We supply handling axes to a large car maker, which reopens our prices every year. Each axis needs a compact AC servo motor that drives a gearbox and knows its position and turn count at power-up. Our drives, their 3.6 V backup battery and the mating halves of the plugs are already in the field. Oil from the gearbox must stay out of the motor. Fitters must be able to change a damaged power cable without opening the encoder, and both cables leave toward the shaft end.

The maker is a motor builder. Its line runs two shifts, so no station may take longer than four minutes a motor. Tooling money covers one set of tools for each shape, so handed versions are unwelcome.

| Need | Target or limit |
|---|---|
| Drive | 200 V three-phase; 4.7 A continuous, 16.9 A peak |
| Output | 750 W, 2.39 Nm at 3000 rpm; peak 8.36 Nm; top speed 6000 rpm |
| Load at shaft tip | 392 N radial with 147 N axial, either way; 10,000 h bearing life at 3000 rpm |
| Mounting | 80 mm square flange, 70 h7 pilot, four M6 socket screws on a 90 mm circle |
| Shaft | 19 h6, tip 40 mm from the flange face, 6 mm key, M6 end thread |
| Room | 130 mm behind the flange face; 60 mm above the shaft axis, cable bends excepted |
| Mass | 3.0 kg at most |
| Winding | Class B, 80 K rise at 40 °C ambient, bolted to a metal plate |
| Position | Steps of 0.001° or finer; turns counted with main power off |
| Protection | IP65, except at the shaft |
| Plugs | Power: four-way, 6.35 mm pitch; encoder: six-way, latching |
| Volume and cost | 60,000 a year; factory cost 140 dollars at most |

The designer's answer:

**What the flange and the drive leave open**

The flange fixes the width and the drive fixes the current, so my freedom is in the length. Rated torque at 4.7 A is the hard case for heat, 8.36 Nm at 16.9 A for the magnets, and 392 N at the shaft's tip for the bearings.

I choose six poles and nine teeth, with one coil on each tooth. A distributed winding would stand perhaps 20 mm out of the iron at each end. Mine stands out 8.4 mm, and that difference would turn a 115 mm motor into one of about 138 mm, over the limit.

The core is 76 mm across with a 47 mm bore and is 50 mm long. Each phase has three coils of 44 turns, 132 in all. Rated torque then needs a flux linkage of 2.39 / (1.5 × 3 × 6.65 A) = 0.080 Wb. With winding and skew factors of 0.866 and 0.966, that is 0.72 mWb a pole, or 0.92 T of fundamental flux density at the bore. Neodymium arcs 3.8 mm thick give about 1.3 × 3.8 / (3.8 + 0.7) = 1.1 T at mid-pole. Ferrite is cheaper, but at 0.4 T it gives a third of the flux and would need about 150 mm of iron. Neodymium stays, and I look for savings elsewhere.

One is the sheet: ordinary 0.5 mm M400-50A electrical steel, accepting more iron loss than a thin grade at 300 Hz and top speed. Another is winding separate teeth. A one-piece core would need a needle working through slot openings of about 2.6 mm. Open teeth take the 0.8 mm wire in six ordered layers and can be wound beside the line, which helps the four-minute limit. Progressive dies deliver interlocked packs, and the teeth slide together by tongue and groove.

Cogging repeats every 20° with 9 teeth and 6 poles, so the two magnet rows are offset by half of that, 10°. The poles sit 5° off the rotor sheet's driving tab. The same pack, turned over, makes the second row, so one die serves both. One insulator likewise serves both ends of every tooth.

At 6000 rpm an 11.9 g magnet pulls outward with about 94 N. Over 460 mm² of bond that is 0.2 MPa. A 0.15 mm stainless sleeve guards against chips.

**Getting heat and torque into the frame**

A phase measures about 19 m of wire, 0.65 Ω cold. The loss is 3 × 4.7² × 0.65 = 43 W, or about 60 W hot, at 9.4 A/mm². Varnish alone would leave air round the coils, so I pot the stator under vacuum in filled epoxy.

For the housing I compare a die-cast can with an extruded tube between two brackets. A can 55 mm deep with 1° of draft grows by 1 mm a side, while I have only 1.8 mm of wall at the flats. The tube wins: 6063-T6, sawn and bored, with the screw channels already in the section. The brackets are A380 die castings with machined seats.

The frame is heated to 150 °C and shrunk onto the core with 0.09 mm of interference. At 100 °C the aluminium has outgrown the steel by 11 × 10⁻⁶ × 76 × 80 = 0.067 mm. The 0.023 mm left still holds about 60 Nm by friction at 0.15; if tolerances use it up, the retaining compound sees only 0.02 MPa at peak torque. From the frame, the peak torque would put 200 N on the spring pin in the front joint even without help from screws or bond. The pin bears over 3 kN there.

**Holding the air gap and the code disc**

The rotor runs 0.5 mm from the stator. The core's front end therefore centres the front bracket directly, and two dowels centre the rear bracket on the frame.

The bearings stand 74.5 mm apart and the load acts 52.5 mm in front of the first. The front one carries 392 × 127 / 74.5 = 668 N, the rear one 276 N. I take a 6004 and a 6201, with catalogue ratings of about 9.4 and 6.8 kN. The rear one also takes 147 N plus 75 N from the wave spring, an equivalent load of about 510 N. Fatigue life comes to about 15,000 h in front and 13,000 h behind. Bending in the shaft, which is C45, reaches 26 MPa at the 20 mm bearing seat; C45 endures about 80 MPa at a sharp notch.

I fix the rear bearing and let the front one float. Fixed in front, the length errors of frame, ring and both brackets would all enter the encoder's 0.7 mm optical gap. The price is a looser front seat when hot: 0.008 mm plus 11 × 10⁻⁶ × 42 × 70, about 0.04 mm.

A magnetic encoder would cost less, but one magnetic period a turn must be divided into 360,000 steps. A glass disc with 1024 lines needs only 352 steps a line. The disc's bore has 0.05 mm of play on its hub, so its tracks can be centred on the turning shaft before the bond sets. A small magnet and two battery-fed sensors will count turns; the sensors aren't in the model yet.

**Two cables on one flat**

The phases meet on a ring-shaped board behind the coils. Its socket faces a window in a 10 mm ring between frame and rear bracket. In aluminium that ring would need a milled window and insulation round it; moulded in PBT-GF30 V0, a slide forms the window. Steel sleeves carry the load of the four M4 × 80 screws past the plastic.

A moulded cap covers window and earth screw. To change the power cable the fitter undoes three cap screws and the earth lug, then pulls the plug. The encoder cable leaves through its own elbow and passes 1 mm beside the cap. A crimped collar between ribs takes the pull on each cable. Changing the encoder cable does mean opening the encoder cover.

Rubber seals close both outlets, O-rings close the rear bracket's joints, and both seams of the frame are bonded. A fluororubber lip seal faces the gearbox.

Assembly starts in the front bracket: wound stator, frame, ring, potting. The rotor comes with rear bracket and both bearings fitted; its 42 mm front bearing passes the 47 mm bore. Seal, encoder, cables and key follow.

**Check against the brief**

- **Drive and output:** to be tested. I estimate 2.43 Nm at 4.7 A with hot magnets and about 8.4 Nm at 16.9 A, so neither has real reserve; the remedy is a longer core, within the 15 mm and 0.3 kg still free, though it raises the back EMF as well. Whether 16.9 A demagnetises hot magnets is still to be worked out. With cold magnets the back EMF at 6000 rpm peaks near 284 V, as high as the rectified supply. The drive must weaken the field there; top speed stays open until the buyer confirms that it can.
- **Shaft loads and life:** met for fatigue, 13,000 h against 10,000 h at the worse bearing. Grease life is to be worked out and tested, as I expect bearings at 93 to 110 °C.
- **Mounting and shaft:** met in size, with 70 mm pilot, 90 mm bolt circle and 19 mm shaft; the pilot's h7 has still to go into the model. The housing wall stands about 5.5 mm from each bolt's axis; a 10 mm socket head fits, a 12 mm washer doesn't.
- **Room:** met, 115 of 130 mm behind the flange face and 53.3 of 60 mm above the axis.
- **Mass:** met at 2.7 of 3.0 kg.
- **Winding:** to be tested. I estimate a rise of 70 to 75 K on a 250 mm square plate, and 80 K, the limit, if that plate is bare and bright. The buyer must name the plate, or the core grow.
- **Position:** to be tested. Ten bits of interpolation on 1024 lines give 0.00034°. The board may reach 100 °C, so its 85 °C connector must change and its lamp be checked. Turn counting is open until its sensors are placed.
- **Protection and oil:** to be tested.
- **Plugs, cable direction and power cable change:** met. Pin order and encoder protocol must still be matched to the drives.
- **Station time:** to be tested; centring the disc is the station I doubt, and it may need a second one beside it.
- **One tool set a shape:** met by the shared insulator and rotor pack.
- **Volume and cost:** the dies, moulds and extrusion suit 60,000 a year. Cost is not worked out and must be totalled against 140 dollars before release. Ordinary sheet, the extruded frame, the moulded ring and the shared tools serve it.

design.py (build123d, millimetres) builds the pieces and their assembly, and ends with product, the parts list, where each made piece names the folder of its shop programs. Its other words: bodies: what moves as one, the first standing still; joins: how the copies of a body hold; joints: a tree, each at 0 in the pose drawn; flexible: thin and springy; cables: drawn only; order: each copy with the way it comes from, and how far; show: about six seconds of the product at work; stands: false if it is held, hung or bolted down; mounted: what a wall, door or bench holds; in_place: wound, tied or threaded where it sits; carries: the load of its use; yearly: how many are made in a year; spec: the ratings, loads, sizes and flows of such a product; drives: what moves each axis; tools: tool points with their payload; tolerances: datums, sizes and fits that matter, by piece. Part 1 of 3:

FILE: design.py
"""750 W, 200 V AC servo motor with an 80 mm flange, a keyed shaft, an oil seal and an absolute encoder."""

import math

from build123d import *


# Motor coordinates: z runs from the flange face to the rear, y points to the cable side.

# Flange and body
FLANGE = 80
FLANGE_T = 8
FLANGE_R = 6
PILOT_D = 70
PILOT_H = 3
BOLT_CIRCLE = 90
BOLT_HOLE = 7
EDGE_BREAK = 0.3  # at both ends of the mounting holes
FLAT_W = 52  # each of the four flats, between the corner reliefs
EDGE_R = 1.5
WALL_SET_IN = 0.5  # of the round wall in the reliefs, under the flats: DIN 974-1 room for the heads of the M6 bolts
FRONT_L = 23
FRAME_L = 55
RING_L = 10
BRACKET_L = 7
COVER_L = 20
BODY_FLATS = 79.6  # across the flats, where the front bracket's draft ends
DRAFT = 0.5
CAST_DRAFT = 3  # on short cores of the die castings
SHUT_OFF = 3  # lean of the edges along which a mould's cavity shuts on its core
STOCK = 0.5  # machining stock
LEAD_IN = 0.5
RING_Z = FRONT_L + FRAME_L
BRACKET_Z = RING_Z + RING_L
COVER_Z = BRACKET_Z + BRACKET_L
AXIS_H = FLANGE / 2
SWING = math.ceil(math.hypot(FLANGE, FLAT_W))  # over the corners of the flats

# Screws
TIE_CIRCLE, TIE_ANGLE, TIE_L = 83.5, 31.5, 80  # four M4 screws from the rear bracket to the front one
TIE_TAPPED, TIE_DRILLED = 10, 12.5
LIMITER_D, LIMITER_BORE = 5.8, 4.5  # steel sleeves take the screws' load through the plastic ring
COVER_CIRCLE, COVER_ANGLE = 74.5, 54  # four M3 screws
COVER_SCREW_L = 20
DOWEL_D, DOWEL_L, DOWEL_IN, DOWEL_ANGLE = 4, 20, 5, 270 - TIE_ANGLE  # ISO 2338 m6: two centre the rear bracket on the frame
SPRING_PIN_D, SPRING_PIN_L = 3, 10  # ISO 8752: clocks the frame on the front bracket
CLEAR = {2.2: 2.5, 3: 3.4, 4: 4.5}  # clearance holes
TAPPING_D, TAPPING_PILOT = 2.2, 1.8  # screws for plastics

# Shaft
SHAFT_D = 19  # h6, with a DIN 6885 keyway and an M6 end
SHAFT_OUT = 40
KEY_W, KEY_L, KEYWAY_DEPTH = 6, 22, 3.5
KEYWAY_W = KEY_W - 0.03  # P9
KEY_ANGLE = 200
END_THREAD, END_TAPPED, END_DRILLED, END_MOUTH = 6, 10, 13, 0.7
TIGHT = 0.01  # m5 bearing seats
COLLAR_D, CORE_SEAT_D, NECK_D, STUB_D = 26.5, 24, 16, 8
CORE_PLAY = 0.02  # glue gap on the ground seat of the core
RELIEF_W, RELIEF_DEPTH = 1, 0.2  # undercuts at shoulders
STUB_Z, SHAFT_END_Z = 94.5, 100.5
STUB_THREAD, STUB_TAPPED, STUB_DRILLED, STUB_MOUTH, STUB_PLAY = 3, 7.5, 9.5, 0.4, 0.02

# Bearings and seals
FRONT_BEARING = (20, 42, 12, 27, 6.35)  # 6004: bore, outside, width, inner ring's shoulder, ball
REAR_BEARING = (12, 32, 10, 18.4, 5.5)  # 6201
SEAL_D, SEAL_W, SEAL_DEPTH = 35, 5, 5.3  # DIN 3760 shaft seal, its lip toward the gearbox
SEAL_GRIP, LIP_GRIP = 0.1, 0.25  # oversize of case and lip a side
HUB_ROOM = 1  # the seal's boss stands behind the shaft's shoulder, on which a hub stops
WEB_D = 30  # wall between oil seal and spring
SPRING_Z, SPRING_H = 4.5, 2  # wave spring, 4 high when free
SPRING_D, SPRING_BORE, SPRING_T, SPRING_PRESS = 41.6, 35, 0.5, 0.15
FLOAT = 0.008  # the middle of H6: the outer ring just slides in the cold bracket, which grows away from it when warm
REAR_BEARING_Z = 82
CLIP_T, CLIP_GROOVE_D, CLIP_GROOVE_W = 1, 11.5, 1.1  # DIN 471
PLATE_D, PLATE_BORE, PLATE_T = 45, 25, 3  # clamps the rear bearing
PLATE_CIRCLE, PLATE_ANGLE, PLATE_SCREW_L, PLATE_PINCH = 39, 30, 16, 0.25  # the bearing stands this far proud of its seat
CORD, GROOVE_DEPTH, GROOVE_W, GROOVE_AT = 1.5, 1.15, 2, 2  # O-ring grooves; the spigot's has its middle this far from the shoulder
SPIGOT_D, SPIGOT_L = 62, 4
COVER_PLAY = 0.25  # between the spigot and the moulded cover
O_RING_R = (SPIGOT_D - GROOVE_DEPTH) / 2
SEAL_FACE_Z = HUB_ROOM - PILOT_H
SEAL_SEAT_Z = SEAL_FACE_Z + SEAL_DEPTH
FRONT_BEARING_Z = SPRING_Z + SPRING_H
COLLAR_Z = FRONT_BEARING_Z + FRONT_BEARING[2]
CLIP_Z = REAR_BEARING_Z + REAR_BEARING[2]

# Inside of the castings, the frame and the ring
FRONT_WALL, FRONT_BORE, FRONT_BOSS_D, RIB_T, RIB_H = 4, 74.6, 46.2, 2.5, 6
KEY_RIB_AT, KEY_RIB_GAP = 34.3, 6.3  # two ribs beside an insulator's foot clock the stator
PILOT_BORE, SEAL_BOSS_D = 63, 43  # recess in the pilot's face
BORE_DRAFT = 1
FRAME_BORE, SHRINK, CORE_REGISTER_PLAY = 76, 0.09, 0.03  # the frame is shrunk on the core, whose front end centres the front bracket
EXTRUDED_BORE = 75.2  # of the frame, before the core's seat is bored
BRACKET_WALL, BRACKET_BOSS_D, BRACKET_BORE, BOSS_D = 3.5, 39, 26, 6.6
BRACKET_ROOM_D, REGISTER_D = 56, 54
RING_BORE, RING_LIP, RING_LIP_BORE = 72, 2.2, 57.8
RING_BOSS, RING_PILOT_DEPTH = 4.6, 5.8  # for the cap's rear screws
WINDOW_W, WINDOW_L = 10.9, 3.7  # way in for the motor plug
LIGHTENING_D = 4.5  # cored holes in thick corners
CORING_D, CORING_ALONG, CORING_OUT, CORING_DEPTHS = 3.6, 15.5, 36.3, (5, 8)  # and beside them; the short one lies before a screw of the cap

# Stator: nine wound teeth, potted in the housing
TEETH = 9
TOOTH_ANGLE = -3
STATOR_BORE = 47
STACK_Z, LAYERS, SHEET_T = 20, 100, 0.5
INTERLOCK_D, INTERLOCK_H, TOOTH_INTERLOCKS = 1.5, 0.25, ((26.7, 0), (30.2, 0))  # half-sheared pegs, by which the die stacks the sheets into packs
TOOTH_W, SLOT_IN, SLOT_OUT, SHOE_W, SHOE_T = 8.5, 24.7, 32.2, 13.6, 1.1
TONGUE_R, TONGUE_AT, TONGUE_OUT = 0.9, 36.1, 0.55  # its middle lies past the joint, so that it locks in the next tooth
PEG_AT, PEG_L, PEG_W, PEG_H, PEG_PLAY = 34.4, 3, 1.6, 2.5, 0.15  # keys the insulator to the yoke
BOND = 0.04  # glue gap on a diameter
LINER_T, LINER_R, LINER_LEGS = 0.25, 0.3, (4.4, 7.05)
LINER_LAP = 2  # it stands out of the stack at both ends, over the insulators
SADDLE_H, SADDLE_WALL, FOOT = 2.9, 1.2, (3.8, 6, 2)  # the foot's length, width and height
INNER_CHEEK, OUTER_CHEEK = (1, 16, 9), (1.5, 21, 9.6)  # thickness, width, height; the outer one holds the board 1.2 off the wire
POST_D, POST_H, POST_HOLE, LEAD_SLOT = 1.2, 3.2, 1.7, 1.3  # the posts enter the board before the wires
WIRE_D, ENAMEL, WIRE_PITCH, WIRE_GAP = 0.8, 0.03, 0.875, 0.04
LAYER_PITCH, END_PITCH, FIRST_BEND_R = 0.76, 0.92, 1.1  # beside the tooth and over its ends
LAYER_TURNS = (7.5, 7.5, 7.5, 7.5, 7, 7)  # 44 turns
LEAD_X, LEAD_R, LEAD_H = 34, 1, 2.4  # both ends of the winding stand in slots of the outer cheek
BOARD_T = 1.6
LINK_D, LINK_BORE, LINK_HOLE = 71.4, 48.4, 1.5  # connection board
MOTOR_SOCKET, MOTOR_SOCKET_Y = (11.6, 7.4, 4.4), 26.2  # width, length, height; its back
MOTOR_PLUG, MOTOR_PLUG_IN, MOTOR_PITCH = (10.2, 13.4, 3.2), 5, 3.5
TAIL_D, TAIL_AT, TAIL_OUT = 1.2, 1.2, 0.5  # the socket's solder tails: from its back, and under the board
STATOR_D = FRAME_BORE + SHRINK
STACK_L = LAYERS * SHEET_T
TOOTH_PITCH = 360 / TEETH
FIRST_Y = TOOTH_W / 2 + LINER_T + WIRE_GAP + WIRE_D / 2
FIRST_Z = STACK_L / 2 + SADDLE_H + WIRE_GAP + WIRE_D / 2
LAST_LAYER = len(LAYER_TURNS) - 1
LINK_Z = STACK_Z + STACK_L + OUTER_CHEEK[2]
POST_X, POST_Y = SLOT_OUT + OUTER_CHEEK[0] / 2, FIRST_Y / 2
WINDOW_Z = LINK_Z + BOARD_T + MOTOR_SOCKET[2] / 2
MOTOR_PLUG_Y = MOTOR_SOCKET_Y + MOTOR_SOCKET[1] - MOTOR_PLUG_IN

# Rotor: six poles in two rows
POLES, SKEW = 6, 10
CORE_D = 38
SLEEVE_D, SLEEVE_T = 46, 0.15
MAGNET_ARC, MAGNET_EDGE = 56, 1.8
FENCE_W, FENCE_H = 1.2, 0.8  # between the magnets
TAB_W, TAB_H = 4, 1.4  # drives the core
BALANCE_CIRCLE, BALANCE_D, PUTTY_L = 31, 3.5, 6  # a hole under each pole takes balancing putty, at either end of the core
MAGNET_D = SLEEVE_D - 2 * SLEEVE_T - BOND
TAB_WAY_R = CORE_SEAT_D / 2 - TAB_H - 0.2

# Encoder
HUB_Z, HUB_D, HUB_FLANGE_D, HUB_FLANGE_T = 95.5, 12, 20, 1.5
HUB_SCREW_L, HUB_WEB, HUB_RECESS_D = 8, 2, 6
DISC_Z, DISC_D, DISC_T = 102.5, 33, 1.1
DISC_BORE = HUB_D + 0.05  # room to centre its tracks on the turning shaft
COUNT_MAGNET = (12, 8, 3)  # outside, bore, thickness
TRACK_R, TRACK_ANGLE, OPTICAL_GAP = 14, 180, 0.7
GRATING, DETECTOR = (4, 0.5), (5, 0.9)  # side, thickness
LAMP_D, LAMP_LEAD, LAMP_PITCH, LAMP_REACH = 3, 0.5, 2.54, 6.5
CARRIER_WALL, DECK_Z, DECK_T, DECK_BORE, CARRIER_PLAY = 1.8, 2.8, 1.8, 21.5, 0.2  # the play is room to align the read head
CARRIER_CIRCLE, CARRIER_ANGLE, CARRIER_SCREW_L, CARRIER_BOSS_H = 45, 90, 16, 2
PIN_R, PIN_D, PIN_H, PIN_HOLE, PIN_ANGLES = 24.3, 2, 2, 2.2, (0, 240)  # locate carrier and board
ENCODER_D, ENCODER_BORE, BOARD_HOLE, BOARD_PIN_HOLE, LAMP_HOLE = 56, 14, 3.2, 2.05, 0.8
SOCKET, SOCKET_Y = (10.75, 4.1, 4.25), 13  # JST GH, six ways
SOCKET_PITCH, PLUG_OUT = 1.25, 2.5
ENCODER_Z = DISC_Z + DISC_T + OPTICAL_GAP + GRATING[1] + DETECTOR[1]
ENCODER_BACK_Z = ENCODER_Z + BOARD_T

# Encoder cover
COVER_WALL = 2
COVER_CORINGS = (((16, 30.7), 3, 13), ((20.1, 36.7), 2, 18))  # place, diameter, depth: they core the thick place beside the way in
POCKET_R, POCKET_FLOOR_R = 1.3, COVER_WALL / 2  # upright corners and floors of its cored pockets
COVER_RECESS_W, COVER_RECESS_H = 9, 5  # round its own screws
HEAD_GAP_W, HEAD_GAP_H = 8.6, 5.5  # over the heads of the M4 screws
ENTRY_Z, ENTRY_W, ENTRY_L = 108, 9.4, 4.8  # way in for the encoder leads; their plug passes it

# Cable outlets
GASKET_T, SQUEEZE = 1.5, 0.3  # 50 Shore A
STOP_D, LAND = 4.5, 1.3  # feet round the screws, which set the squeeze; narrowest land beside them
CAP_X, CAP_Z = -6.5, 76
CAP_L, CAP_W, CAP_H, CAP_R = 27, 23, 12.3, 2
CAP_NOSE_L, CAP_NOSE_W, CAP_MOUTH_W, CAP_MOUTH_H = 3.5, 14, 10.6, 11
CAP_SCREWS = ((-9.7, -9), (9.7, -9), (9.7, 9))  # along and across the cap
CAP_RECESS_D, CAP_RECESS_H = 5.4, 2.5
CAP_WALL, CAP_SCREW_L, CAP_FRONT_SCREW_L = 1.8, 16, 14
CAP_TAPPED, CAP_DRILLED = 3.6, 4.2  # blind, for the front screw
CAP_ROOM_END = 9.4  # a cross wall keeps the sealing land on the terminal ring
EARTH_AT, EARTH_SCREW_L = (-2.2, -6), 4  # on the frame, along and across the cap
EARTH_TAPPED, EARTH_DRILLED = 3.8, 4.6  # blind, so that the potting stays out of the thread
BEAD_D, BEAD_DEPTH, BEAD_ROOT_R = 5.2, 3.4, 0.8  # extruded in the frame's bore under the earth screw, its middle so far below the flat
BEAD_L, BEAD_BORE = 7.2, 72.2  # what boring leaves of it behind the core; its crest passes the connection board
LUG_D, LUG_T, LUG_BARREL, LUG_BARREL_L, LUG_REACH, LUG_RISE = 5.5, 0.6, 3.2, 3.5, 4.5, 3  # cranked ring terminal for M3
WASHER_D, WASHER_T = 6, 0.4  # DIN 6797
POWER_D, POWER_H = 6.5, 6  # cable, and its middle over the cap's rim
POWER_BUSH, POWER_BUSH_L, POWER_LIP = 9, 4.5, 0.8
POWER_COLLAR, POWER_RIB = (8, 3.3), 1.2  # crimped on the jacket: across the flats, length; a rib of the cap stands at each end of it
ELBOW_X, ELBOW_Z = 8.5, 104.75
ELBOW_L, ELBOW_W, ELBOW_BASE_H, ELBOW_R = 17.5, 22, 4, 5
ELBOW_SCREW_AT, ELBOW_SCREW_SPAN, ELBOW_RECESS_D, ELBOW_RECESS_H = -3.5, 16, 4.8, 1.2
ELBOW_WALL, ELBOW_SCREW_L, ELBOW_PILOT_DEPTH, ELBOW_RIB = 1.3, 9.5, 6.8, 4.6
HEEL = 1.8  # of the feet, in front of the screws: it holds the dome down
SIGNAL_D, SIGNAL_H = 5, 4.6
SIGNAL_BUSH, SIGNAL_BUSH_L = 7.9, 4
SIGNAL_COLLAR, SIGNAL_RIB = (6.2, 2.4), 1  # as on the power cable
CRIMP, COLLAR_PLAY = 0.4, 0.1  # the collars' bite on a diameter, and their play to each rib
POWER_CORE_D, SIGNAL_CORE_D = 1.6, 0.9
SHRINK_WALL, SHRINK_L, SHRINK_NECK, SHRINK_NECK_L = 0.5, 8, 4.4, 3  # sleeve on the outer end of the power cable's jacket
FRAME_SEAT_L = FRAME_L - BEAD_L
FOOT_H = GASKET_T - SQUEEZE
CAP_RIM = BODY_FLATS / 2 + FOOT_H
CAP_MOUTH = -CAP_L / 2 - CAP_NOSE_L
POWER_COLLAR_AT = CAP_MOUTH + POWER_BUSH_L + POWER_RIB + COLLAR_PLAY
POWER_ANCHOR_END = POWER_COLLAR_AT + POWER_COLLAR[1] + COLLAR_PLAY + POWER_RIB
SIGNAL_COLLAR_AT = -ELBOW_L / 2 + SIGNAL_BUSH_L + SIGNAL_RIB + COLLAR_PLAY
SIGNAL_ANCHOR_END = SIGNAL_COLLAR_AT + SIGNAL_COLLAR[1] + COLLAR_PLAY + SIGNAL_RIB

# Labels, left blank
LABEL_L, LABEL_W, LABEL_Z, LABEL_T = 35, 21, 54.5, 0.1
FILM_L, FILM_W, FILM_T = 42, 27, 0.1  # clear, over the rating plate
STICKER_D, STICKER_Z = 9.5, 105

# Plugs
POWER_PITCH, POWER_WAYS = 6.35, 4  # Universal MATE-N-LOK
POWER_PLUG_H, POWER_PLUG_L = 7.6, 27
SIGNAL_PLUG = (35, 18.5, 11)  # cover of the IEEE 1394 pattern plug: length, width, thickness
SIGNAL_SHELL = (7.5, 12, 6.5)
SIGNAL_MOUTH, SIGNAL_CONTACT, SIGNAL_PITCH = (5, 7, 2), (4.5, 0.8, 0.3), 2

ON_FLOOR = (Align.CENTER, Align.CENTER, Align.MIN)
HANGING = (Align.CENTER, Align.CENTER, Align.MAX)


def slope(length, angle=DRAFT):
    return length * math.tan(math.radians(angle))


def polar(radius, angle):
    return radius * math.cos(math.radians(angle)), radius * math.sin(math.radians(angle))


def around(circle, count, start):
    return [polar(circle / 2, start + k * 360 / count) for k in range(count)]


BOLTS = around(BOLT_CIRCLE, 4, 45)
TIES = around(TIE_CIRCLE, 4, TIE_ANGLE)
FREE_CORNERS = around(TIE_CIRCLE, 4, DOWEL_ANGLE)
DOWELS, SPRING_PIN = FREE_CORNERS[:2], FREE_CORNERS[3]  # in neighbouring corners, so that ring and bracket go on one way only
COVER_SCREWS = around(COVER_CIRCLE, 4, COVER_ANGLE)
PLATE_SCREWS = around(PLATE_CIRCLE, 3, PLATE_ANGLE)
CARRIER_SCREWS = around(CARRIER_CIRCLE, 3, CARRIER_ANGLE)
CARRIER_PINS = [polar(PIN_R, angle) for angle in PIN_ANGLES]
ELBOW_SCREWS = [(ELBOW_SCREW_AT, side * ELBOW_SCREW_SPAN / 2) for side in (-1, 1)]
LAMP_LEADS = [(-TRACK_R - LAMP_REACH, side * LAMP_PITCH / 2) for side in (-1, 1)]
TOOTH_ANGLES = [TOOTH_ANGLE + k * TOOTH_PITCH for k in range(TEETH)]
FEEDS = [(CAP_X + (1 - k) * MOTOR_PITCH, MOTOR_SOCKET_Y + TAIL_AT) for k in range(3)]  # U, V, W
BALANCE_HOLES = around(BALANCE_CIRCLE, POLES, SKEW / 2)
CORE_INTERLOCKS = around(BALANCE_CIRCLE, 3, SKEW / 2 + 180 / POLES)
ELBOW_RIM = CAP_RIM - slope(ELBOW_Z + ELBOW_SCREW_AT - COVER_Z)


def half_section(*corners):
    """A face to revolve, through corners (radius, z) or (radius, z, rounding)."""
    with BuildSketch(Plane.XZ) as face:
        with BuildLine():
            FilletPolyline(*[c[:2] for c in corners], radius=[c[2] if len(c) > 2 else 0 for c in corners], close=True)
        make_face()
    return face.sketch


def body_outline(flats, z=0):
    """Four flats, with the round stator wall showing in the reliefs between them."""
    width = FLAT_W - (FLANGE - flats)
    with BuildSketch(Plane.XY.offset(z)) as outline:
        Circle(flats / 2 - WALL_SET_IN)
        Rectangle(0.9 * flats, 0.9 * flats, mode=Mode.INTERSECT)
        Rectangle(flats, width)
        Rectangle(width, flats)
        fillet(outline.vertices(), EDGE_R)
    return outline.sketch


def arch(plane, width, middle, foot=0):
    """Upright sides from foot, closed by a half circle about the height middle."""
    with BuildSketch(plane) as face:
        with BuildLine():
            lean = slope(middle - foot, 2 * DRAFT)
            Polyline((-width / 2, middle), (-width / 2 - lean, foot), (width / 2 + lean, foot), (width / 2, middle))
            ThreePointArc((width / 2, middle), (0, middle + width / 2), (-width / 2, middle))
        make_face()
    return face.sketch


def spigot_outside():
    """Corners of the rear bracket's spigot with its O-ring groove and lead-in, from the shoulder to the tip."""
    r, floor = (SPIGOT_D - COVER_PLAY) / 2, SPIGOT_D / 2 - GROOVE_DEPTH
    near, far = GROOVE_AT - GROOVE_W / 2, GROOVE_AT + GROOVE_W / 2
    steps = [(r, 0), (r, near), (floor, near), (floor, far), (r, far), (r, SPIGOT_L - LEAD_IN), (r - 0.3, SPIGOT_L)]
    return [(radius, BRACKET_L + z) for radius, z in steps]


# Housing


def front_room():
    """The hollow round the bearing's boss, with a rib between each two teeth and two that clock the stator."""
    top, boss, bore = FRONT_L + STOCK, FRONT_BOSS_D / 2, FRONT_BORE / 2
    with BuildPart() as room:
        revolve(half_section(
            (0, top), (bore, top), (bore - slope(top - FRONT_WALL, BORE_DRAFT), FRONT_WALL, 1.5),
            (boss + slope(COLLAR_Z - FRONT_WALL, 2), FRONT_WALL, 1.5), (boss, COLLAR_Z, 0.5), (0, COLLAR_Z)), Axis.Z)
        with BuildSketch(Plane.XY.offset(FRONT_WALL + RIB_H)):
            with PolarLocations((boss + bore) / 2, TEETH, TOOTH_ANGLE + TOOTH_PITCH / 2):
                Rectangle(bore - boss + 1, RIB_T)
        extrude(amount=-RIB_H - 1, taper=-CAST_DRAFT, mode=Mode.SUBTRACT)
        with BuildSketch(Plane.XY.offset(STACK_Z - 0.4).rotated((0, 0, TOOTH_ANGLE))):
            with Locations(*[(KEY_RIB_AT, side * (KEY_RIB_GAP + RIB_T) / 2) for side in (-1, 1)]):
                RectangleRounded(2 * RIB_T, RIB_T, 0.5, align=(Align.MIN, Align.CENTER))
        extrude(amount=FRONT_WALL - STACK_Z, taper=-BORE_DRAFT, mode=Mode.SUBTRACT)
    return room.part


def front_casting():
    seat, seal, lean = FRONT_BEARING[1] / 2 - 0.3, SEAL_D / 2 - 0.3, slope(PILOT_H, CAST_DRAFT)
    face, boss_face, floor = -PILOT_H - STOCK, SEAL_FACE_Z - STOCK, -STOCK
    rim, recess, boss = PILOT_D / 2 + STOCK, PILOT_BORE / 2, SEAL_BOSS_D / 2
    with BuildPart() as casting:
        extrude(body_outline(FLANGE, floor), FRONT_L + 2 * STOCK, taper=DRAFT)
        with BuildSketch(Plane.XY.offset(floor)):
            RectangleRounded(FLANGE, FLANGE, FLANGE_R)
        extrude(amount=FLANGE_T + STOCK, taper=DRAFT)
        revolve(half_section((rim + lean, floor), (rim, face), (0, face), (0, floor)), Axis.Z)
        revolve(half_section((0, face), (recess + lean, face), (recess, floor, 0.8), (boss + lean, floor, 0.8), (boss, boss_face), (0, boss_face)), Axis.Z, mode=Mode.SUBTRACT)
        add(front_room(), mode=Mode.SUBTRACT)
        depth = FRONT_L + STOCK - FRONT_WALL
        with Locations(*[(x, y, FRONT_WALL) for x, y in FREE_CORNERS[:3]]):
            Cone(LIGHTENING_D / 2 - slope(depth, 2), LIGHTENING_D / 2, depth, align=ON_FLOOR, mode=Mode.SUBTRACT)
        revolve(half_section((0, COLLAR_Z), (seat, COLLAR_Z), (seat - slope(COLLAR_Z - SPRING_Z, 2), SPRING_Z + STOCK, 0.8), (0, SPRING_Z + STOCK)), Axis.Z, mode=Mode.SUBTRACT)
        revolve(half_section((0, boss_face), (seal, boss_face), (seal - slope(SEAL_W, CAST_DRAFT), SEAL_SEAT_Z - STOCK, 0.8), (0, SEAL_SEAT_Z - STOCK)), Axis.Z, mode=Mode.SUBTRACT)
    return casting.part


def make_front_bracket():
    pilot, seal, seat, register = PILOT_D / 2, SEAL_D / 2, (FRONT_BEARING[1] + FLOAT) / 2, (STATOR_D + CORE_REGISTER_PLAY) / 2
    with BuildPart() as bracket:
        add(front_casting())
        turned = half_section(
            (0, -2 * PILOT_H), (FLANGE, -2 * PILOT_H), (FLANGE, 0), (pilot, 0), (pilot, LEAD_IN - PILOT_H), (pilot - LEAD_IN, -PILOT_H),
            (SEAL_BOSS_D / 2 + 1, -PILOT_H), (SEAL_BOSS_D / 2 + 1, SEAL_FACE_Z), (seal + 0.3, SEAL_FACE_Z), (seal, SEAL_FACE_Z + 0.8), (seal, SEAL_SEAT_Z),
            (WEB_D / 2, SEAL_SEAT_Z), (WEB_D / 2, SPRING_Z), (seat, SPRING_Z), (seat, COLLAR_Z - LEAD_IN), (seat + LEAD_IN, COLLAR_Z), (seat + LEAD_IN, STACK_Z),
            (register, STACK_Z), (register, FRONT_L - LEAD_IN), (register + 0.2, FRONT_L), (FLANGE, FRONT_L), (FLANGE, FRONT_L + 1), (0, FRONT_L + 1))
        revolve(turned, Axis.Z, mode=Mode.SUBTRACT)
        for face in (Plane((0, 0, 0), z_dir=(0, 0, -1)), Plane.XY.offset(FLANGE_T)):
            with Locations(face), Locations(*BOLTS):
                Hole(BOLT_HOLE / 2, FLANGE_T)
                Cone(BOLT_HOLE / 2, BOLT_HOLE / 2 + EDGE_BREAK, EDGE_BREAK, align=HANGING, mode=Mode.SUBTRACT)
        with Locations(Plane.XY.offset(FRONT_L)):
            with Locations(*TIES):
                Hole(2, TIE_TAPPED)
                Hole(3.3 / 2, TIE_DRILLED)
            with Locations(SPRING_PIN):
                Hole(SPRING_PIN_D / 2, SPRING_PIN_L / 2)
    return bracket.part


def frame_hollow():
    """The bore as extruded, with the bead that closes the earth screw's hole."""
    with BuildSketch() as hollow:
        Circle(EXTRUDED_BORE / 2)
        with Locations((CAP_X + EARTH_AT[1], BODY_FLATS / 2 - BEAD_DEPTH)):
            Circle(BEAD_D / 2, mode=Mode.SUBTRACT)
        fillet(hollow.vertices().sort_by(Axis.Y)[-2:], BEAD_ROOT_R)
    return hollow.sketch


def frame_section():
    with BuildSketch() as section:
        add(body_outline(BODY_FLATS))
        add(frame_hollow(), mode=Mode.SUBTRACT)
        with Locations(*TIES):
            Circle(CLEAR[4] / 2, mode=Mode.SUBTRACT)
    return section.sketch


def frame_bore_corners():
    """The core's seat, then the bead's crest, each with its lead-in."""
    bore, crest = FRAME_BORE / 2, BEAD_BORE / 2
    return [(bore + 0.3, 0), (bore, 0.8), (bore, FRAME_SEAT_L), (crest + LEAD_IN, FRAME_SEAT_L), (crest, FRAME_SEAT_L + LEAD_IN), (crest, FRAME_L)]


def make_frame():
    with BuildPart() as frame:
        extrude(frame_section(), FRAME_L)
        revolve(half_section((0, 0), *frame_bore_corners(), (0, FRAME_L)), Axis.Z, mode=Mode.SUBTRACT)
        with Locations(SPRING_PIN):
            Cylinder(SPRING_PIN_D / 2, SPRING_PIN_L / 2 + 0.5, align=ON_FLOOR, mode=Mode.SUBTRACT)
        with Locations(*[(x, y, FRAME_L) for x, y in DOWELS]):
            Hole(DOWEL_D / 2, DOWEL_IN + 0.5)
            Hole(DOWEL_D / 2 - 0.1, DOWEL_IN + 1.5)
        with Locations(Plane((CAP_X, BODY_FLATS / 2, CAP_Z - FRONT_L), x_dir=(0, 0, 1), z_dir=(0, 1, 0))):
            with Locations(CAP_SCREWS[0]):
                Hole(1, CAP_TAPPED)
                Hole(0.8, CAP_DRILLED)
            with Locations(EARTH_AT):
                Hole(1.5, EARTH_TAPPED)
                Hole(1.25, EARTH_DRILLED)
    return frame.part


def ring_room():
    lip, bore, under = RING_LIP_BORE / 2, RING_BORE / 2, RING_L - RING_LIP
    along, across = CAP_SCREWS[2]
    with BuildPart() as room:
        revolve(half_section((0, 0), (bore + slope(under, BORE_DRAFT), 0), (bore, under, 0.3), (lip, under), (lip - slope(RING_LIP, 1), RING_L), (0, RING_L)), Axis.Z)
        with BuildSketch(Plane.XY.offset(under)):  # boss, where the wall is too thin for the cap's screw
            with Locations((CAP_X + across, FLANGE / 2 - RING_PILOT_DEPTH - LAND)):
                RectangleRounded(RING_BOSS, RING_BOSS, 1, align=(Align.CENTER, Align.MIN))
        extrude(amount=CAP_Z + along - RING_BOSS / 2 - RING_Z - under, taper=BORE_DRAFT, mode=Mode.SUBTRACT)
    return room.part


def ring_side_holes():
    """The window for the motor plug, and the pilot holes of the cap's rear screws."""
    top = Plane((0, FLANGE / 2, -RING_Z), x_dir=(0, 0, 1), z_dir=(0, 1, 0))
    with BuildPart() as holes:
        with BuildSketch(top):
            with Locations((WINDOW_Z, CAP_X)):
                RectangleRounded(WINDOW_L, WINDOW_W, 0.4)
        extrude(amount=-7.5, taper=DRAFT)
        with BuildSketch(top):
            with Locations(*[(CAP_Z + along, CAP_X + across) for along, across in CAP_SCREWS[1:]]):
                Circle(TAPPING_PILOT / 2 + 0.03)
        extrude(amount=-RING_PILOT_DEPTH, taper=DRAFT)
    return holes.solids()


def ring_body():
    with BuildPart() as body:
        extrude(body_outline(BODY_FLATS), RING_L, taper=DRAFT)
    return body.part


def make_terminal_ring():
    with BuildPart() as moulding:
        add(ring_body())
        add(ring_room(), mode=Mode.SUBTRACT)
        for places, d in ((TIES, LIMITER_D + 0.05), (DOWELS, DOWEL_D + 0.15), (FREE_CORNERS[2:], LIGHTENING_D)):
            with Locations(*places):
                Cone(d / 2 + slope(RING_L), d / 2, RING_L, align=ON_FLOOR, mode=Mode.SUBTRACT)
        with BuildSketch():
            with PolarLocations(CORING_OUT, 4):
                with Locations((0, CORING_ALONG), (0, -CORING_ALONG)):
                    Circle(CORING_D / 2)
        extrude(amount=CORING_DEPTHS[1], taper=BORE_DRAFT, mode=Mode.SUBTRACT)
        with Locations((-CORING_ALONG, CORING_OUT, CORING_DEPTHS[0])):
            Cylinder(CORING_D / 2, CORING_DEPTHS[1] - CORING_DEPTHS[0], align=ON_FLOOR)
        for tool in ring_side_holes():
            add(tool, mode=Mode.SUBTRACT)
    return moulding.part


def bracket_casting():
    floor, boss_z = BRACKET_L - BRACKET_WALL, REAR_BEARING_Z + PLATE_PINCH - BRACKET_Z - STOCK
    back, spigot, seat = BRACKET_L + STOCK, SPIGOT_D / 2 + 0.3, REAR_BEARING[1] / 2 - 0.3
    tip, lean = back + SPIGOT_L, slope(SPIGOT_L, CAST_DRAFT)
    seat_floor = CLIP_Z - BRACKET_Z - STOCK
    with BuildPart() as casting:
        extrude(body_outline(BODY_FLATS, back), -back - STOCK, taper=3 * DRAFT)
        register = REGISTER_D / 2 - 0.3
        revolve(half_section((register - lean, back), (spigot + lean, back), (spigot, tip), (register, tip)), Axis.Z)
        hollow = BRACKET_ROOM_D / 2
        revolve(half_section((0, -STOCK), (hollow + slope(floor + STOCK, CAST_DRAFT), -STOCK), (hollow, floor, 1), (0, floor)), Axis.Z, mode=Mode.SUBTRACT)
        for places, d, z in (([(0, 0)], BRACKET_BOSS_D, boss_z), (PLATE_SCREWS, BOSS_D, boss_z), (CARRIER_SCREWS, BOSS_D, floor - CARRIER_BOSS_H)):
            root = d / 2 + slope(floor - z, CAST_DRAFT)
            boss = revolve(half_section((0, z), (d / 2, z), (root, floor, 0.6), (root + 1, floor + 0.1), (0, floor + 0.1)), Axis.Z, mode=Mode.PRIVATE)
            with Locations(*places):
                add(boss)
        revolve(half_section((0, boss_z), (seat, boss_z), (seat - slope(seat_floor - boss_z, CAST_DRAFT), seat_floor, 0.8), (0, seat_floor)), Axis.Z, mode=Mode.SUBTRACT)
    return casting.part


def make_rear_bracket():
    boss_z, seat, register = REAR_BEARING_Z + PLATE_PINCH - BRACKET_Z, REAR_BEARING[1] / 2, REGISTER_D / 2
    tip, seat_floor = BRACKET_L + SPIGOT_L, CLIP_Z - BRACKET_Z
    with BuildPart() as bracket:
        add(bracket_casting())
        front = half_section(
            (FLANGE, 0), (register, 0), (register, boss_z), (seat + LEAD_IN, boss_z),
            (seat, boss_z + LEAD_IN), (seat, seat_floor), (0, seat_floor), (0, boss_z - 1), (FLANGE, boss_z - 1))
        rear = half_section(
            (FLANGE, BRACKET_L), *spigot_outside(), (register + LEAD_IN, tip), (register, tip - LEAD_IN),
            (register, BRACKET_L), (0, BRACKET_L), (0, tip + 1), (FLANGE, tip + 1))
        revolve(front, Axis.Z, mode=Mode.SUBTRACT)
        revolve(rear, Axis.Z, mode=Mode.SUBTRACT)
        add(ring(2 * O_RING_R + GROOVE_W, 2 * O_RING_R - GROOVE_W, GROOVE_DEPTH), mode=Mode.SUBTRACT)
        with Locations(Plane.XY.offset(BRACKET_L)):
            Hole(BRACKET_BORE / 2)
            for places, d in ((TIES, CLEAR[4]), (PLATE_SCREWS, CLEAR[3]), (COVER_SCREWS + CARRIER_SCREWS, 3), (DOWELS, DOWEL_D), (CARRIER_PINS[:1], PIN_HOLE)):
                with Locations(*places):
                    Hole(d / 2)
    return bracket.part


def cover_recesses(grow=0):
    """Seats of the cover's screws, open toward the corner reliefs."""
    x, y = COVER_SCREWS[0]
    with BuildSketch(Plane.XY.offset(COVER_L)) as recesses:
        with PolarLocations(0, 4):
            with Locations((x + 7, y)):
                SlotCenterToCenter(14, COVER_RECESS_W + 2 * grow)
    return recesses.sketch


def cover_body():
    with BuildPart() as body:
        extrude(body_outline(BODY_FLATS), COVER_L, taper=DRAFT)
        fillet(body.edges().group_by(Axis.Z)[-1], 0.8)
        extrude(cover_recesses(), -COVER_RECESS_H, taper=2 * DRAFT, mode=Mode.SUBTRACT)
        with BuildSketch(Plane.XY.offset(COVER_L)) as coring:  # behind the way in
            with Locations((ELBOW_X, BODY_FLATS / 2 - COVER_WALL)):
                Rectangle(ENTRY_W, BODY_FLATS / 4, align=(Align.CENTER, Align.MAX))
            Circle(SPIGOT_D / 2 + COVER_WALL, mode=Mode.SUBTRACT)
            fillet(coring.vertices(), 1)
        extrude(amount=ENTRY_Z + ENTRY_L / 2 + COVER_WALL - COVER_Z - COVER_L, taper=2 * DRAFT, mode=Mode.SUBTRACT)
    return body.part


def cover_well():
    """The round, sealed room of the encoder."""
    depth, r = COVER_L - COVER_WALL, SPIGOT_D / 2
    with BuildPart() as well:
        revolve(half_section((0, 0), (r + 0.4, 0), (r, 0.8), (r - slope(depth), depth, 1), (0, depth)), Axis.Z)
    return well.part


def cover_side_holes():
    """The way in for the encoder leads, and the pilot holes of the elbow's screws."""
    top = Plane((ELBOW_X, FLANGE / 2, -COVER_Z), x_dir=(0, 0, 1), z_dir=(0, 1, 0))
    with BuildPart() as holes:
        with BuildSketch(top):
            with Locations((ENTRY_Z, 0)):
                RectangleRounded(ENTRY_L, ENTRY_W, 0.6)
        extrude(amount=-13, taper=DRAFT)
        with BuildSketch(top):
            with Locations(*[(ELBOW_Z + along, across) for along, across in ELBOW_SCREWS]):
                Circle(TAPPING_PILOT / 2 + 0.03)
        extrude(amount=-ELBOW_PILOT_DEPTH, taper=DRAFT)
    return holes.solids()


def cover_head_gaps():
    """Notches over the heads of the M4 screws. Their sides lean, and the mould's parting steps up along them."""
    x, y = TIES[0]
    with BuildPart() as gaps:
        with BuildSketch():
            with PolarLocations(0, 4):
                with Locations((x + HEAD_GAP_W / 2, y + HEAD_GAP_W / 2)):
                    RectangleRounded(2 * HEAD_GAP_W, 2 * HEAD_GAP_W, 3)
        extrude(amount=HEAD_GAP_H, taper=SHUT_OFF)
    return gaps.part


def rounded_pocket(plan, depth):
    """A drafted core over a face, with its upright corners and its floor rounded."""
    with BuildPart() as pocket:
        with BuildSketch():
            make_face(plan.outer_wire().offset_2d(-POCKET_R).offset_2d(POCKET_R).edges())
        extrude(amount=depth, dir=(0, 0, 1), taper=DRAFT)
        fillet(pocket.edges().group_by(Axis.Z)[-1], POCKET_FLOOR_R)
    return pocket.part


def cover_pockets():
    """Between the outer wall and the round inner one. They end one wall under the way in, the screws' seats or the back."""
    inner, outer = SPIGOT_D / 2 + COVER_WALL, BODY_FLATS / 2 - COVER_WALL
    with BuildSketch() as under_entry:  # between the ribs for the elbow's screws
        with Locations((ELBOW_X, outer)):
            Rectangle(ELBOW_SCREW_SPAN - ELBOW_RIB, outer - inner, align=(Align.CENTER, Align.MAX))
    with BuildSketch() as under_seats:
        add(body_outline(2 * outer))
        Circle(inner, mode=Mode.SUBTRACT)
        with PolarLocations(COVER_CIRCLE / 2 - BOSS_D / 2, 4, COVER_ANGLE):
            SlotCenterToCenter(BOSS_D, BOSS_D + 1, mode=Mode.SUBTRACT)
        with Locations((ELBOW_X, FLANGE / 2)):
            Rectangle(ELBOW_SCREW_SPAN + ELBOW_RIB, FLANGE / 2, align=(Align.CENTER, Align.MAX), mode=Mode.SUBTRACT)
    with BuildSketch() as under_back:
        add(under_seats.sketch)
        add(Pos(0, 0, -COVER_L) * cover_recesses(COVER_WALL), mode=Mode.SUBTRACT)
    levels = (
        (under_entry.faces(), ENTRY_Z - COVER_Z - ENTRY_L / 2),
        (under_seats.faces(), COVER_L - COVER_RECESS_H),
        (under_back.faces().sort_by(SortBy.AREA)[-4:], COVER_L))  # one behind each flat
    return [rounded_pocket(plan, roof - COVER_WALL) for plans, roof in levels for plan in plans]


def make_encoder_cover():
    seat = COVER_L - COVER_RECESS_H
    with BuildPart() as cover:
        add(cover_body())
        for tool in (*cover_pockets(), cover_well(), cover_head_gaps(), *cover_side_holes()):
            add(tool, mode=Mode.SUBTRACT)
        for place, d, depth in COVER_CORINGS:
            pin = revolve(half_section((0, 0), (d / 2, 0), (d / 2 - slope(depth), depth, d / 3), (0, depth)), Axis.Z, mode=Mode.PRIVATE)
            with Locations(place):
                add(pin, mode=Mode.SUBTRACT)
        with Locations(*COVER_SCREWS):
            Cone(CLEAR[3] / 2 + slope(seat), CLEAR[3] / 2, seat, align=ON_FLOOR, mode=Mode.SUBTRACT)
    return cover.part


# Cable outlets: x runs to the rear, z up from the rim


def cap_body():
    with BuildPart() as body:
        with BuildSketch():
            RectangleRounded(CAP_L, CAP_W, CAP_R + 0.5)
        extrude(amount=CAP_H, taper=2 * DRAFT)
        fillet(body.edges().group_by(Axis.Z)[-1], CAP_R)
        with BuildPart():  # the nose, blended from the cable up to the roof
            root = arch(Plane.YZ.offset(-CAP_L / 2), CAP_NOSE_W, CAP_H - CAP_NOSE_W / 2 - 0.1)
            loft([arch(Plane.YZ.offset(CAP_MOUTH), CAP_MOUTH_W, CAP_MOUTH_H - CAP_MOUTH_W / 2), root])
            extrude(root, CAP_R + 1)
            with BuildSketch(Plane.XZ):  # the mouth leans back: the mould shuts across it
                Polygon((CAP_MOUTH, 0), (CAP_MOUTH + slope(CAP_H, SHUT_OFF), CAP_H), (CAP_MOUTH, CAP_H), align=None)
            extrude(amount=CAP_W, both=True, mode=Mode.SUBTRACT)
        with BuildSketch(Plane.XY.offset(CAP_H)):
            with Locations(*[(x + math.copysign(CAP_RECESS_D / 2, x), y + math.copysign(CAP_RECESS_D / 2, y)) for x, y in CAP_SCREWS]):
                RectangleRounded(2 * CAP_RECESS_D, 2 * CAP_RECESS_D, CAP_RECESS_D / 2)
        extrude(amount=-CAP_RECESS_H, taper=2 * DRAFT, mode=Mode.SUBTRACT)
    return body.part


def collar_pocket(collar):
    """Length and width of the room for a hexagonal collar that lies on a flat."""
    flats, length = collar
    return length + 2 * COLLAR_PLAY, flats / math.cos(math.pi / 6) + 4 * COLLAR_PLAY


def cap_room(height):
    """Hollow, but for the bosses of the screws and the walls round the cable's collar."""
    front, boss = CAP_WALL - CAP_L / 2, STOP_D / 2 + LAND
    with BuildPart() as room:
        with BuildSketch():
            with Locations((front, 0)):
                RectangleRounded(CAP_ROOM_END - front, CAP_W - 2 * CAP_WALL, 1, align=(Align.MIN, Align.CENTER))
        extrude(amount=height, taper=2 * DRAFT)
        with BuildSketch(Plane.XY.offset(height)):
            with Locations(*[(x + math.copysign(boss, x), y + math.copysign(boss, y)) for x, y in CAP_SCREWS]):
                RectangleRounded(4 * boss + 0.2, 4 * boss + 0.2, 1.5)
        extrude(amount=-height, taper=2 * DRAFT, mode=Mode.SUBTRACT)
        with BuildSketch(Plane.XY.offset(height)):
            with Locations((POWER_ANCHOR_END + slope(height, 2 * DRAFT), collar_pocket(POWER_COLLAR)[1] / 2 + CAP_WALL)):
                RectangleRounded(CAP_L, CAP_W, 1, align=(Align.MAX, Align.MAX))
        extrude(amount=-height, taper=2 * DRAFT, mode=Mode.SUBTRACT)
    return room.part


def make_power_cap():
    seat = CAP_H - CAP_RECESS_H
    ceiling, middle = seat - CAP_WALL + 0.5, CAP_W - 2 * CAP_RECESS_D - 2.6
    with BuildPart() as cap:
        add(cap_body())
        add(cap_room(ceiling), mode=Mode.SUBTRACT)
        with BuildSketch(Plane.XY.offset(ceiling)):
            with Locations(((POWER_ANCHOR_END + CAP_ROOM_END) / 2, 0)):
                Rectangle(CAP_ROOM_END - POWER_ANCHOR_END - 1, middle)
        extrude(amount=CAP_H - CAP_WALL - ceiling, taper=30, mode=Mode.SUBTRACT)
        with BuildSketch():  # cored behind the cross wall
            with Locations(((CAP_ROOM_END + CAP_L / 2) / 2, 0)):
                RectangleRounded(CAP_L / 2 - CAP_ROOM_END - 2 * LAND, middle, 0.5)
        extrude(amount=seat, taper=2 * DRAFT, mode=Mode.SUBTRACT)
        extrude(arch(Plane.YZ.offset(CAP_MOUTH), POWER_BUSH - 2 * SQUEEZE, POWER_H), POWER_BUSH_L, mode=Mode.SUBTRACT)
        extrude(arch(Plane.YZ.offset(CAP_MOUTH), POWER_D + COLLAR_PLAY, POWER_H), POWER_ANCHOR_END + 1 - CAP_MOUTH, mode=Mode.SUBTRACT)
        with BuildSketch(Plane.XY.offset(POWER_H + POWER_COLLAR[0] / 2 + COLLAR_PLAY)):
            with Locations((POWER_COLLAR_AT + POWER_COLLAR[1] / 2, 0)):
                RectangleRounded(*collar_pocket(POWER_COLLAR), 0.3)
        extrude(amount=-CAP_H, taper=-DRAFT, mode=Mode.SUBTRACT)
        for x, y in CAP_SCREWS:
            foot = FOOT_H + slope(max(0, CAP_Z + x - RING_Z))  # the rear ones stand on the ring's draft
            with Locations((x, y, -foot)):
                Cylinder(STOP_D / 2, foot, align=ON_FLOOR)
                Cone(CLEAR[2.2] / 2 + slope(seat + foot), CLEAR[2.2] / 2, seat + foot, align=ON_FLOOR, mode=Mode.SUBTRACT)
    return cap.part


def collar_pad(collar, start, middle):
    """The seal's pad, which keeps a collar up between its ribs."""
    flats, length = collar
    with BuildPart() as pad:
        with BuildSketch():
            with Locations((start + length / 2, 0)):
                Rectangle(length - 0.4, 0.7 * flats)
        extrude(amount=middle - flats / 2, taper=3)
    return pad.part


def make_cap_seal():
    with BuildPart() as seal:
        with BuildSketch():
            RectangleRounded(CAP_L + 1, CAP_W + 1, CAP_R + 1)
            with Locations((CAP_MOUTH - POWER_LIP, 0)):
                RectangleRounded(CAP_L / 2, CAP_NOSE_W + 1, 1, align=(Align.MIN, Align.CENTER))
            with Locations((WINDOW_Z - CAP_Z, 0)):
                RectangleRounded(WINDOW_L, WINDOW_W, 0.4, mode=Mode.SUBTRACT)
            with Locations((EARTH_AT[0], EARTH_AT[1] + 1)):
                RectangleRounded(WASHER_D + 0.6, WASHER_D + 2.6, 1.5, mode=Mode.SUBTRACT)
            with Locations(*CAP_SCREWS):
                Circle(STOP_D / 2 + 0.05, mode=Mode.SUBTRACT)
        extrude(amount=-GASKET_T)
        with BuildPart() as bush:
            extrude(arch(Plane.YZ.offset(CAP_MOUTH - POWER_LIP), POWER_BUSH, POWER_H), POWER_LIP + POWER_BUSH_L)
            chamfer(bush.edges().group_by(Axis.X)[0].sort_by(Axis.Z)[1:], 0.6)
        add(collar_pad(POWER_COLLAR, POWER_COLLAR_AT, POWER_H))
        with BuildSketch(Plane.YZ.offset(CAP_MOUTH - POWER_LIP)):
            with Locations((0, POWER_H)):
                Circle(POWER_D / 2)
        extrude(amount=POWER_LIP + POWER_BUSH_L, mode=Mode.SUBTRACT)
    return seal.part


def hood(width):
    """The elbow's tunnel, closed by a dome at its rear end."""
    turn = ELBOW_L / 2 - ELBOW_R - 0.4
    with BuildPart() as tunnel:
        section = arch(Plane.YZ.offset(turn), width, SIGNAL_H)
        extrude(section, -turn - ELBOW_L / 2)
        revolve(split(section, Plane.XZ, mode=Mode.PRIVATE), Axis((turn, 0, 0), (0, 0, 1)), 180)
    return tunnel.part

def elbow_body():
    with BuildPart() as body:
        with BuildSketch():
            RectangleRounded(ELBOW_L, ELBOW_W, 3)
        extrude(amount=ELBOW_BASE_H, taper=2 * DRAFT)
        fillet(body.edges().group_by(Axis.Z)[-1], 0.5)
        add(hood(2 * ELBOW_R))
        with BuildSketch(Plane.YZ.offset(-ELBOW_L / 2)):
            with Locations((0, ELBOW_L / 2)):
                Rectangle(ELBOW_W, ELBOW_L)
        extrude(amount=-1, mode=Mode.SUBTRACT)
        with BuildSketch(Plane.XZ):  # the mouth leans back: the mould shuts across it
            Polygon((-ELBOW_L / 2, 0), (-ELBOW_L / 2 + slope(ELBOW_L, SHUT_OFF), ELBOW_L), (-ELBOW_L / 2, ELBOW_L), align=None)
        extrude(amount=ELBOW_W, both=True, mode=Mode.SUBTRACT)
        with Locations(*[(x, y, ELBOW_BASE_H - ELBOW_RECESS_H) for x, y in ELBOW_SCREWS]):
            Cone(ELBOW_RECESS_D / 2, ELBOW_RECESS_D / 2 + 0.1, ELBOW_RECESS_H, align=ON_FLOOR, mode=Mode.SUBTRACT)
    return body.part


def elbow_feet(grow=0):
    with BuildSketch() as feet:
        with Locations(*[(x - HEEL / 2, y) for x, y in ELBOW_SCREWS]):
            SlotCenterToCenter(HEEL, STOP_D + 2 * grow)
    return feet.sketch


def make_encoder_elbow():
    tunnel = 2 * (ELBOW_R - ELBOW_WALL)
    with BuildPart() as elbow:
        add(elbow_body())
        extrude(elbow_feet(), -FOOT_H)
        add(hood(tunnel), mode=Mode.SUBTRACT)
        with BuildPart():  # a rib at each end of the cable's collar
            with BuildSketch(Plane.XY.offset(SIGNAL_H + tunnel / 2)):
                with Locations((SIGNAL_COLLAR_AT - COLLAR_PLAY - SIGNAL_RIB / 2, 0), (SIGNAL_ANCHOR_END - SIGNAL_RIB / 2, 0)):
                    Rectangle(SIGNAL_RIB + 0.1, tunnel + ELBOW_WALL)
            extrude(amount=-SIGNAL_H - tunnel / 2, taper=DRAFT)
            add(hood(tunnel + ELBOW_WALL / 2), mode=Mode.INTERSECT)
            extrude(arch(Plane.YZ, SIGNAL_D + COLLAR_PLAY, SIGNAL_H), ELBOW_L / 2, both=True, mode=Mode.SUBTRACT)
        with BuildSketch():
            with Locations(*[(ELBOW_L / 5, y) for _, y in ELBOW_SCREWS]):
                RectangleRounded(6.5, 3.2, 1)
        extrude(amount=ELBOW_BASE_H - 1.6, taper=2 * DRAFT, mode=Mode.SUBTRACT)
        with Locations(*[(x, y, -FOOT_H) for x, y in ELBOW_SCREWS]):
            Cone(CLEAR[2.2] / 2 + slope(ELBOW_BASE_H, 1), CLEAR[2.2] / 2, ELBOW_BASE_H + FOOT_H, align=ON_FLOOR, mode=Mode.SUBTRACT)
    return elbow.part


def make_elbow_seal():
    front = -ELBOW_L / 2
    with BuildPart() as seal:
        with BuildSketch():
            RectangleRounded(ELBOW_L, ELBOW_W, 3)
            with Locations((ENTRY_Z - ELBOW_Z, 0)):
                Circle(ENTRY_L / 2, mode=Mode.SUBTRACT)
            add(elbow_feet(0.05), mode=Mode.SUBTRACT)
        extrude(amount=-GASKET_T)
        extrude(arch(Plane.YZ.offset(front), SIGNAL_BUSH, SIGNAL_H), SIGNAL_BUSH_L)
        add(collar_pad(SIGNAL_COLLAR, SIGNAL_COLLAR_AT, SIGNAL_H))
        with BuildSketch(Plane.YZ.offset(front)):
            with Locations((0, SIGNAL_H)):
                Circle(SIGNAL_D / 2)
        extrude(amount=SIGNAL_BUSH_L, mode=Mode.SUBTRACT)
    return seal.part


def label(length, width, thickness):
    with BuildPart() as part:
        with BuildSketch():
            RectangleRounded(length, width, 1)
        extrude(amount=thickness)
    return part.part


def make_rating_plate():
    return label(LABEL_L, LABEL_W, LABEL_T)


def make_cover_film():
    return label(FILM_L, FILM_W, FILM_T)


def make_round_sticker():
    with BuildPart() as sticker:
        Cylinder(STICKER_D / 2, LABEL_T, align=ON_FLOOR)
    return sticker.part


# Stator: each tooth lies along x


def interlocked(sheet, places):
    """A sheet with half-sheared pegs, each of which enters the pit of the next sheet."""
    with BuildPart() as lamination:
        add(sheet)
        with Locations(*places):
            Cylinder(INTERLOCK_D / 2, SHEET_T + INTERLOCK_H, align=ON_FLOOR)
            Cylinder(INTERLOCK_D / 2, INTERLOCK_H, align=ON_FLOOR, mode=Mode.SUBTRACT)
    return lamination.part


def tooth_sheet():
    half, outside = TOOTH_PITCH / 2, STATOR_D / 2
    tip_x, past = math.sqrt((STATOR_BORE / 2) ** 2 - (SHOE_W / 2) ** 2), math.degrees(TONGUE_OUT / TONGUE_AT)
    side = [(tip_x, SHOE_W / 2), (tip_x + SHOE_T, SHOE_W / 2), (SLOT_IN, TOOTH_W / 2), (SLOT_OUT, TOOTH_W / 2), (SLOT_OUT, slope(SLOT_OUT, half)), polar(outside, half)]
    with BuildPart() as sheet:
        with BuildSketch():
            with BuildLine():
                for way in (1, -1):
                    FilletPolyline(*[(x, way * y) for x, y in side], radius=(0.3, 0.5, 0.5, 0))
                ThreePointArc(polar(outside, half), (outside, 0), polar(outside, -half))
                ThreePointArc((tip_x, SHOE_W / 2), (STATOR_BORE / 2, 0), (tip_x, -SHOE_W / 2))
            make_face()
            with Locations(polar(TONGUE_AT, past + half)):
                Circle(TONGUE_R)
            with Locations(polar(TONGUE_AT, past - half)):
                Circle(TONGUE_R + BOND / 2, mode=Mode.SUBTRACT)
            with Locations((PEG_AT, 0)):
                SlotOverall(PEG_L, PEG_W, mode=Mode.SUBTRACT)
        extrude(amount=SHEET_T)
    return sheet.part


def make_stator_lamination():
    return interlocked(tooth_sheet(), TOOTH_INTERLOCKS)


def make_slot_liner():
    """A channel along z; its back lies on y = 0."""
    half, (short, long) = (SLOT_OUT - SLOT_IN) / 2, LINER_LEGS
    with BuildPart() as liner:
        with BuildSketch():
            with BuildLine():
                FilletPolyline((-half, short), (-half, 0), (half, 0), (half, long), radius=LINER_R + LINER_T)
                FilletPolyline((LINER_T - half, short), (LINER_T - half, LINER_T), (half - LINER_T, LINER_T), (half - LINER_T, long), radius=LINER_R)
                Line((-half, short), (LINER_T - half, short))
                Line((half, long), (half - LINER_T, long))
            make_face()
        extrude(amount=STACK_L / 2 + LINER_LAP, both=True)
    return liner.part


def make_tooth_insulator():
    """Saddle and cheeks carry on the faces of the slot, so that the liners' ends lap over them."""
    inner_x = SLOT_IN - INNER_CHEEK[0] / 2
    with BuildPart() as insulator:
        with BuildSketch(Plane.YZ.offset(inner_x)) as saddle:
            Rectangle(TOOTH_W, SADDLE_H, align=(Align.CENTER, Align.MIN))
            fillet(saddle.vertices().group_by(Axis.Y)[-1], 0.5)
        extrude(amount=POST_X - inner_x)
        for (thick, width, height), x in ((INNER_CHEEK, inner_x), (OUTER_CHEEK, POST_X)):
            with BuildSketch():
                with Locations((x, 0)):
                    RectangleRounded(thick, width, 0.3)
            extrude(amount=height, taper=DRAFT)
        with BuildSketch():  # cored, over the pegs of the last sheet
            with Locations(((SLOT_IN + SLOT_OUT) / 2, 0)):
                RectangleRounded(SLOT_OUT - SLOT_IN - 0.4, TOOTH_W - 2 * SADDLE_WALL, 0.5)
        extrude(amount=SADDLE_H - SADDLE_WALL, taper=2 * DRAFT, mode=Mode.SUBTRACT)
        with BuildSketch():  # foot on the yoke
            with Locations((PEG_AT, 0)):
                RectangleRounded(*FOOT[:2], 0.8)
        extrude(amount=FOOT[2])
        with BuildSketch():
            with Locations((PEG_AT, 0)):
                SlotOverall(PEG_L - PEG_PLAY, PEG_W - PEG_PLAY)
        extrude(amount=-PEG_H, taper=2)
        for edge, width, wire_z in ((FIRST_Y, LEAD_SLOT, FIRST_Z), (0, LEAD_SLOT + 0.6, FIRST_Z + LAST_LAYER * END_PITCH)):  # slots for the start and the end of the winding
            with BuildSketch(Plane.XY.offset(wire_z - STACK_L / 2 - LEAD_SLOT / 2)):
                with Locations((POST_X, edge + LEAD_SLOT / 2)):
                    Rectangle(2 * OUTER_CHEEK[0], width, align=(Align.CENTER, Align.MAX))
            extrude(amount=OUTER_CHEEK[2], taper=-1, mode=Mode.SUBTRACT)
        with Locations((POST_X, POST_Y, OUTER_CHEEK[2])):  # post for the connection board
            Cone(POST_D / 2, POST_D / 2 - 0.15, POST_H, align=ON_FLOOR)
    return insulator.part


def coil_corners():
    """The wire's corners about the middle of the stack, as (point, radius, traverse along the tooth in this bend).

    It moves half a pitch over each end, so that each layer lies in the grooves of the one below."""
    x = (SLOT_IN + SLOT_OUT) / 2 + (2 * LAYER_TURNS[0] - 1) * WIRE_PITCH / 4
    tip, count = STACK_L / 2 + OUTER_CHEEK[2] + LEAD_H, 0
    corners = [((LEAD_X, FIRST_Y, tip), 0, 0), ((LEAD_X, FIRST_Y, FIRST_Z), LEAD_R, 0)]
    for layer, turns in enumerate(LAYER_TURNS):
        y, z, radius = FIRST_Y + layer * LAYER_PITCH, FIRST_Z + layer * END_PITCH, FIRST_BEND_R + layer * LAYER_PITCH
        for k in range(round(4 * turns)):
            side, end = (-1) ** (count // 2), (-1) ** ((count + 1) // 2)
            climb = (k == 4 * turns - 1 and layer < LAST_LAYER) - (k == 0 < layer)  # half a step, from one layer to the next
            traverse = (count > 0) * (-1) ** (layer + 1) * WIRE_PITCH / 4
            corners.append(((x, side * y, end * (z + climb * END_PITCH / 2)), radius + climb * LAYER_PITCH / 2 if count else LEAD_R, traverse))
            x, count = x + traverse, count + 1
    return [*corners, ((x, 0, z), LEAD_R, 0), ((LEAD_X, 0, z), LEAD_R, 0), ((LEAD_X, 0, tip), 0, 0)]


def coil_legs():
    """The straight runs from corner to corner, without the traverse."""
    corners = coil_corners()
    return [Vector(after) - Vector(before) - Vector(traverse, 0, 0) for (before, _, traverse), (after, _, _) in zip(corners, corners[1:])]


def make_coil():
    corners, ways = coil_corners(), [leg.normalized() for leg in coil_legs()]
    pull = 1 - 4 / 3 * math.tan(math.pi / 8)  # a quarter circle's handles
    with BuildPart() as coil:
        with BuildLine() as wire:
            at, edges = corners[0][0], []
            for (corner, radius, traverse), come, go in zip(corners[1:], ways, ways[1:]):
                near, far = Vector(corner), Vector(corner) + (traverse, 0, 0)
                bend = [near - come * radius, near - come * radius * pull, far + go * radius * pull, far + go * radius]
                edges += [Edge.make_line(at, bend[0]), Edge.make_bezier(*bend)]
                at = bend[-1]
            add([*edges, Edge.make_line(at, corners[-1][0])])
        with BuildSketch(Plane(corners[0][0], z_dir=(0, 0, -1))):
            Circle(WIRE_D / 2 + ENAMEL)
        sweep(path=wire.wire(), clean=False)
    return coil.part


def on_tooth(tooth, x, y):
    return polar(math.hypot(x, y), TOOTH_ANGLES[tooth] + math.degrees(math.atan2(y, x)))


def coil_ends(tooth):
    """The board's holes for the start and the end of a coil, which spring out toward the holes' far side."""
    return [on_tooth(tooth, LEAD_X - 0.2, y) for y in (FIRST_Y, 0)]


def make_connection_board():
    with BuildPart() as board:
        with BuildSketch():
            Circle(LINK_D / 2)
            Circle(LINK_BORE / 2, mode=Mode.SUBTRACT)
            with Locations(*FEEDS, *[end for tooth in range(TEETH) for end in coil_ends(tooth)]):
                Circle(LINK_HOLE / 2, mode=Mode.SUBTRACT)
            with Locations(*[on_tooth(tooth, POST_X, POST_Y) for tooth in range(TEETH)]):
                Circle(POST_HOLE / 2, mode=Mode.SUBTRACT)
        extrude(amount=BOARD_T)
    return board.part
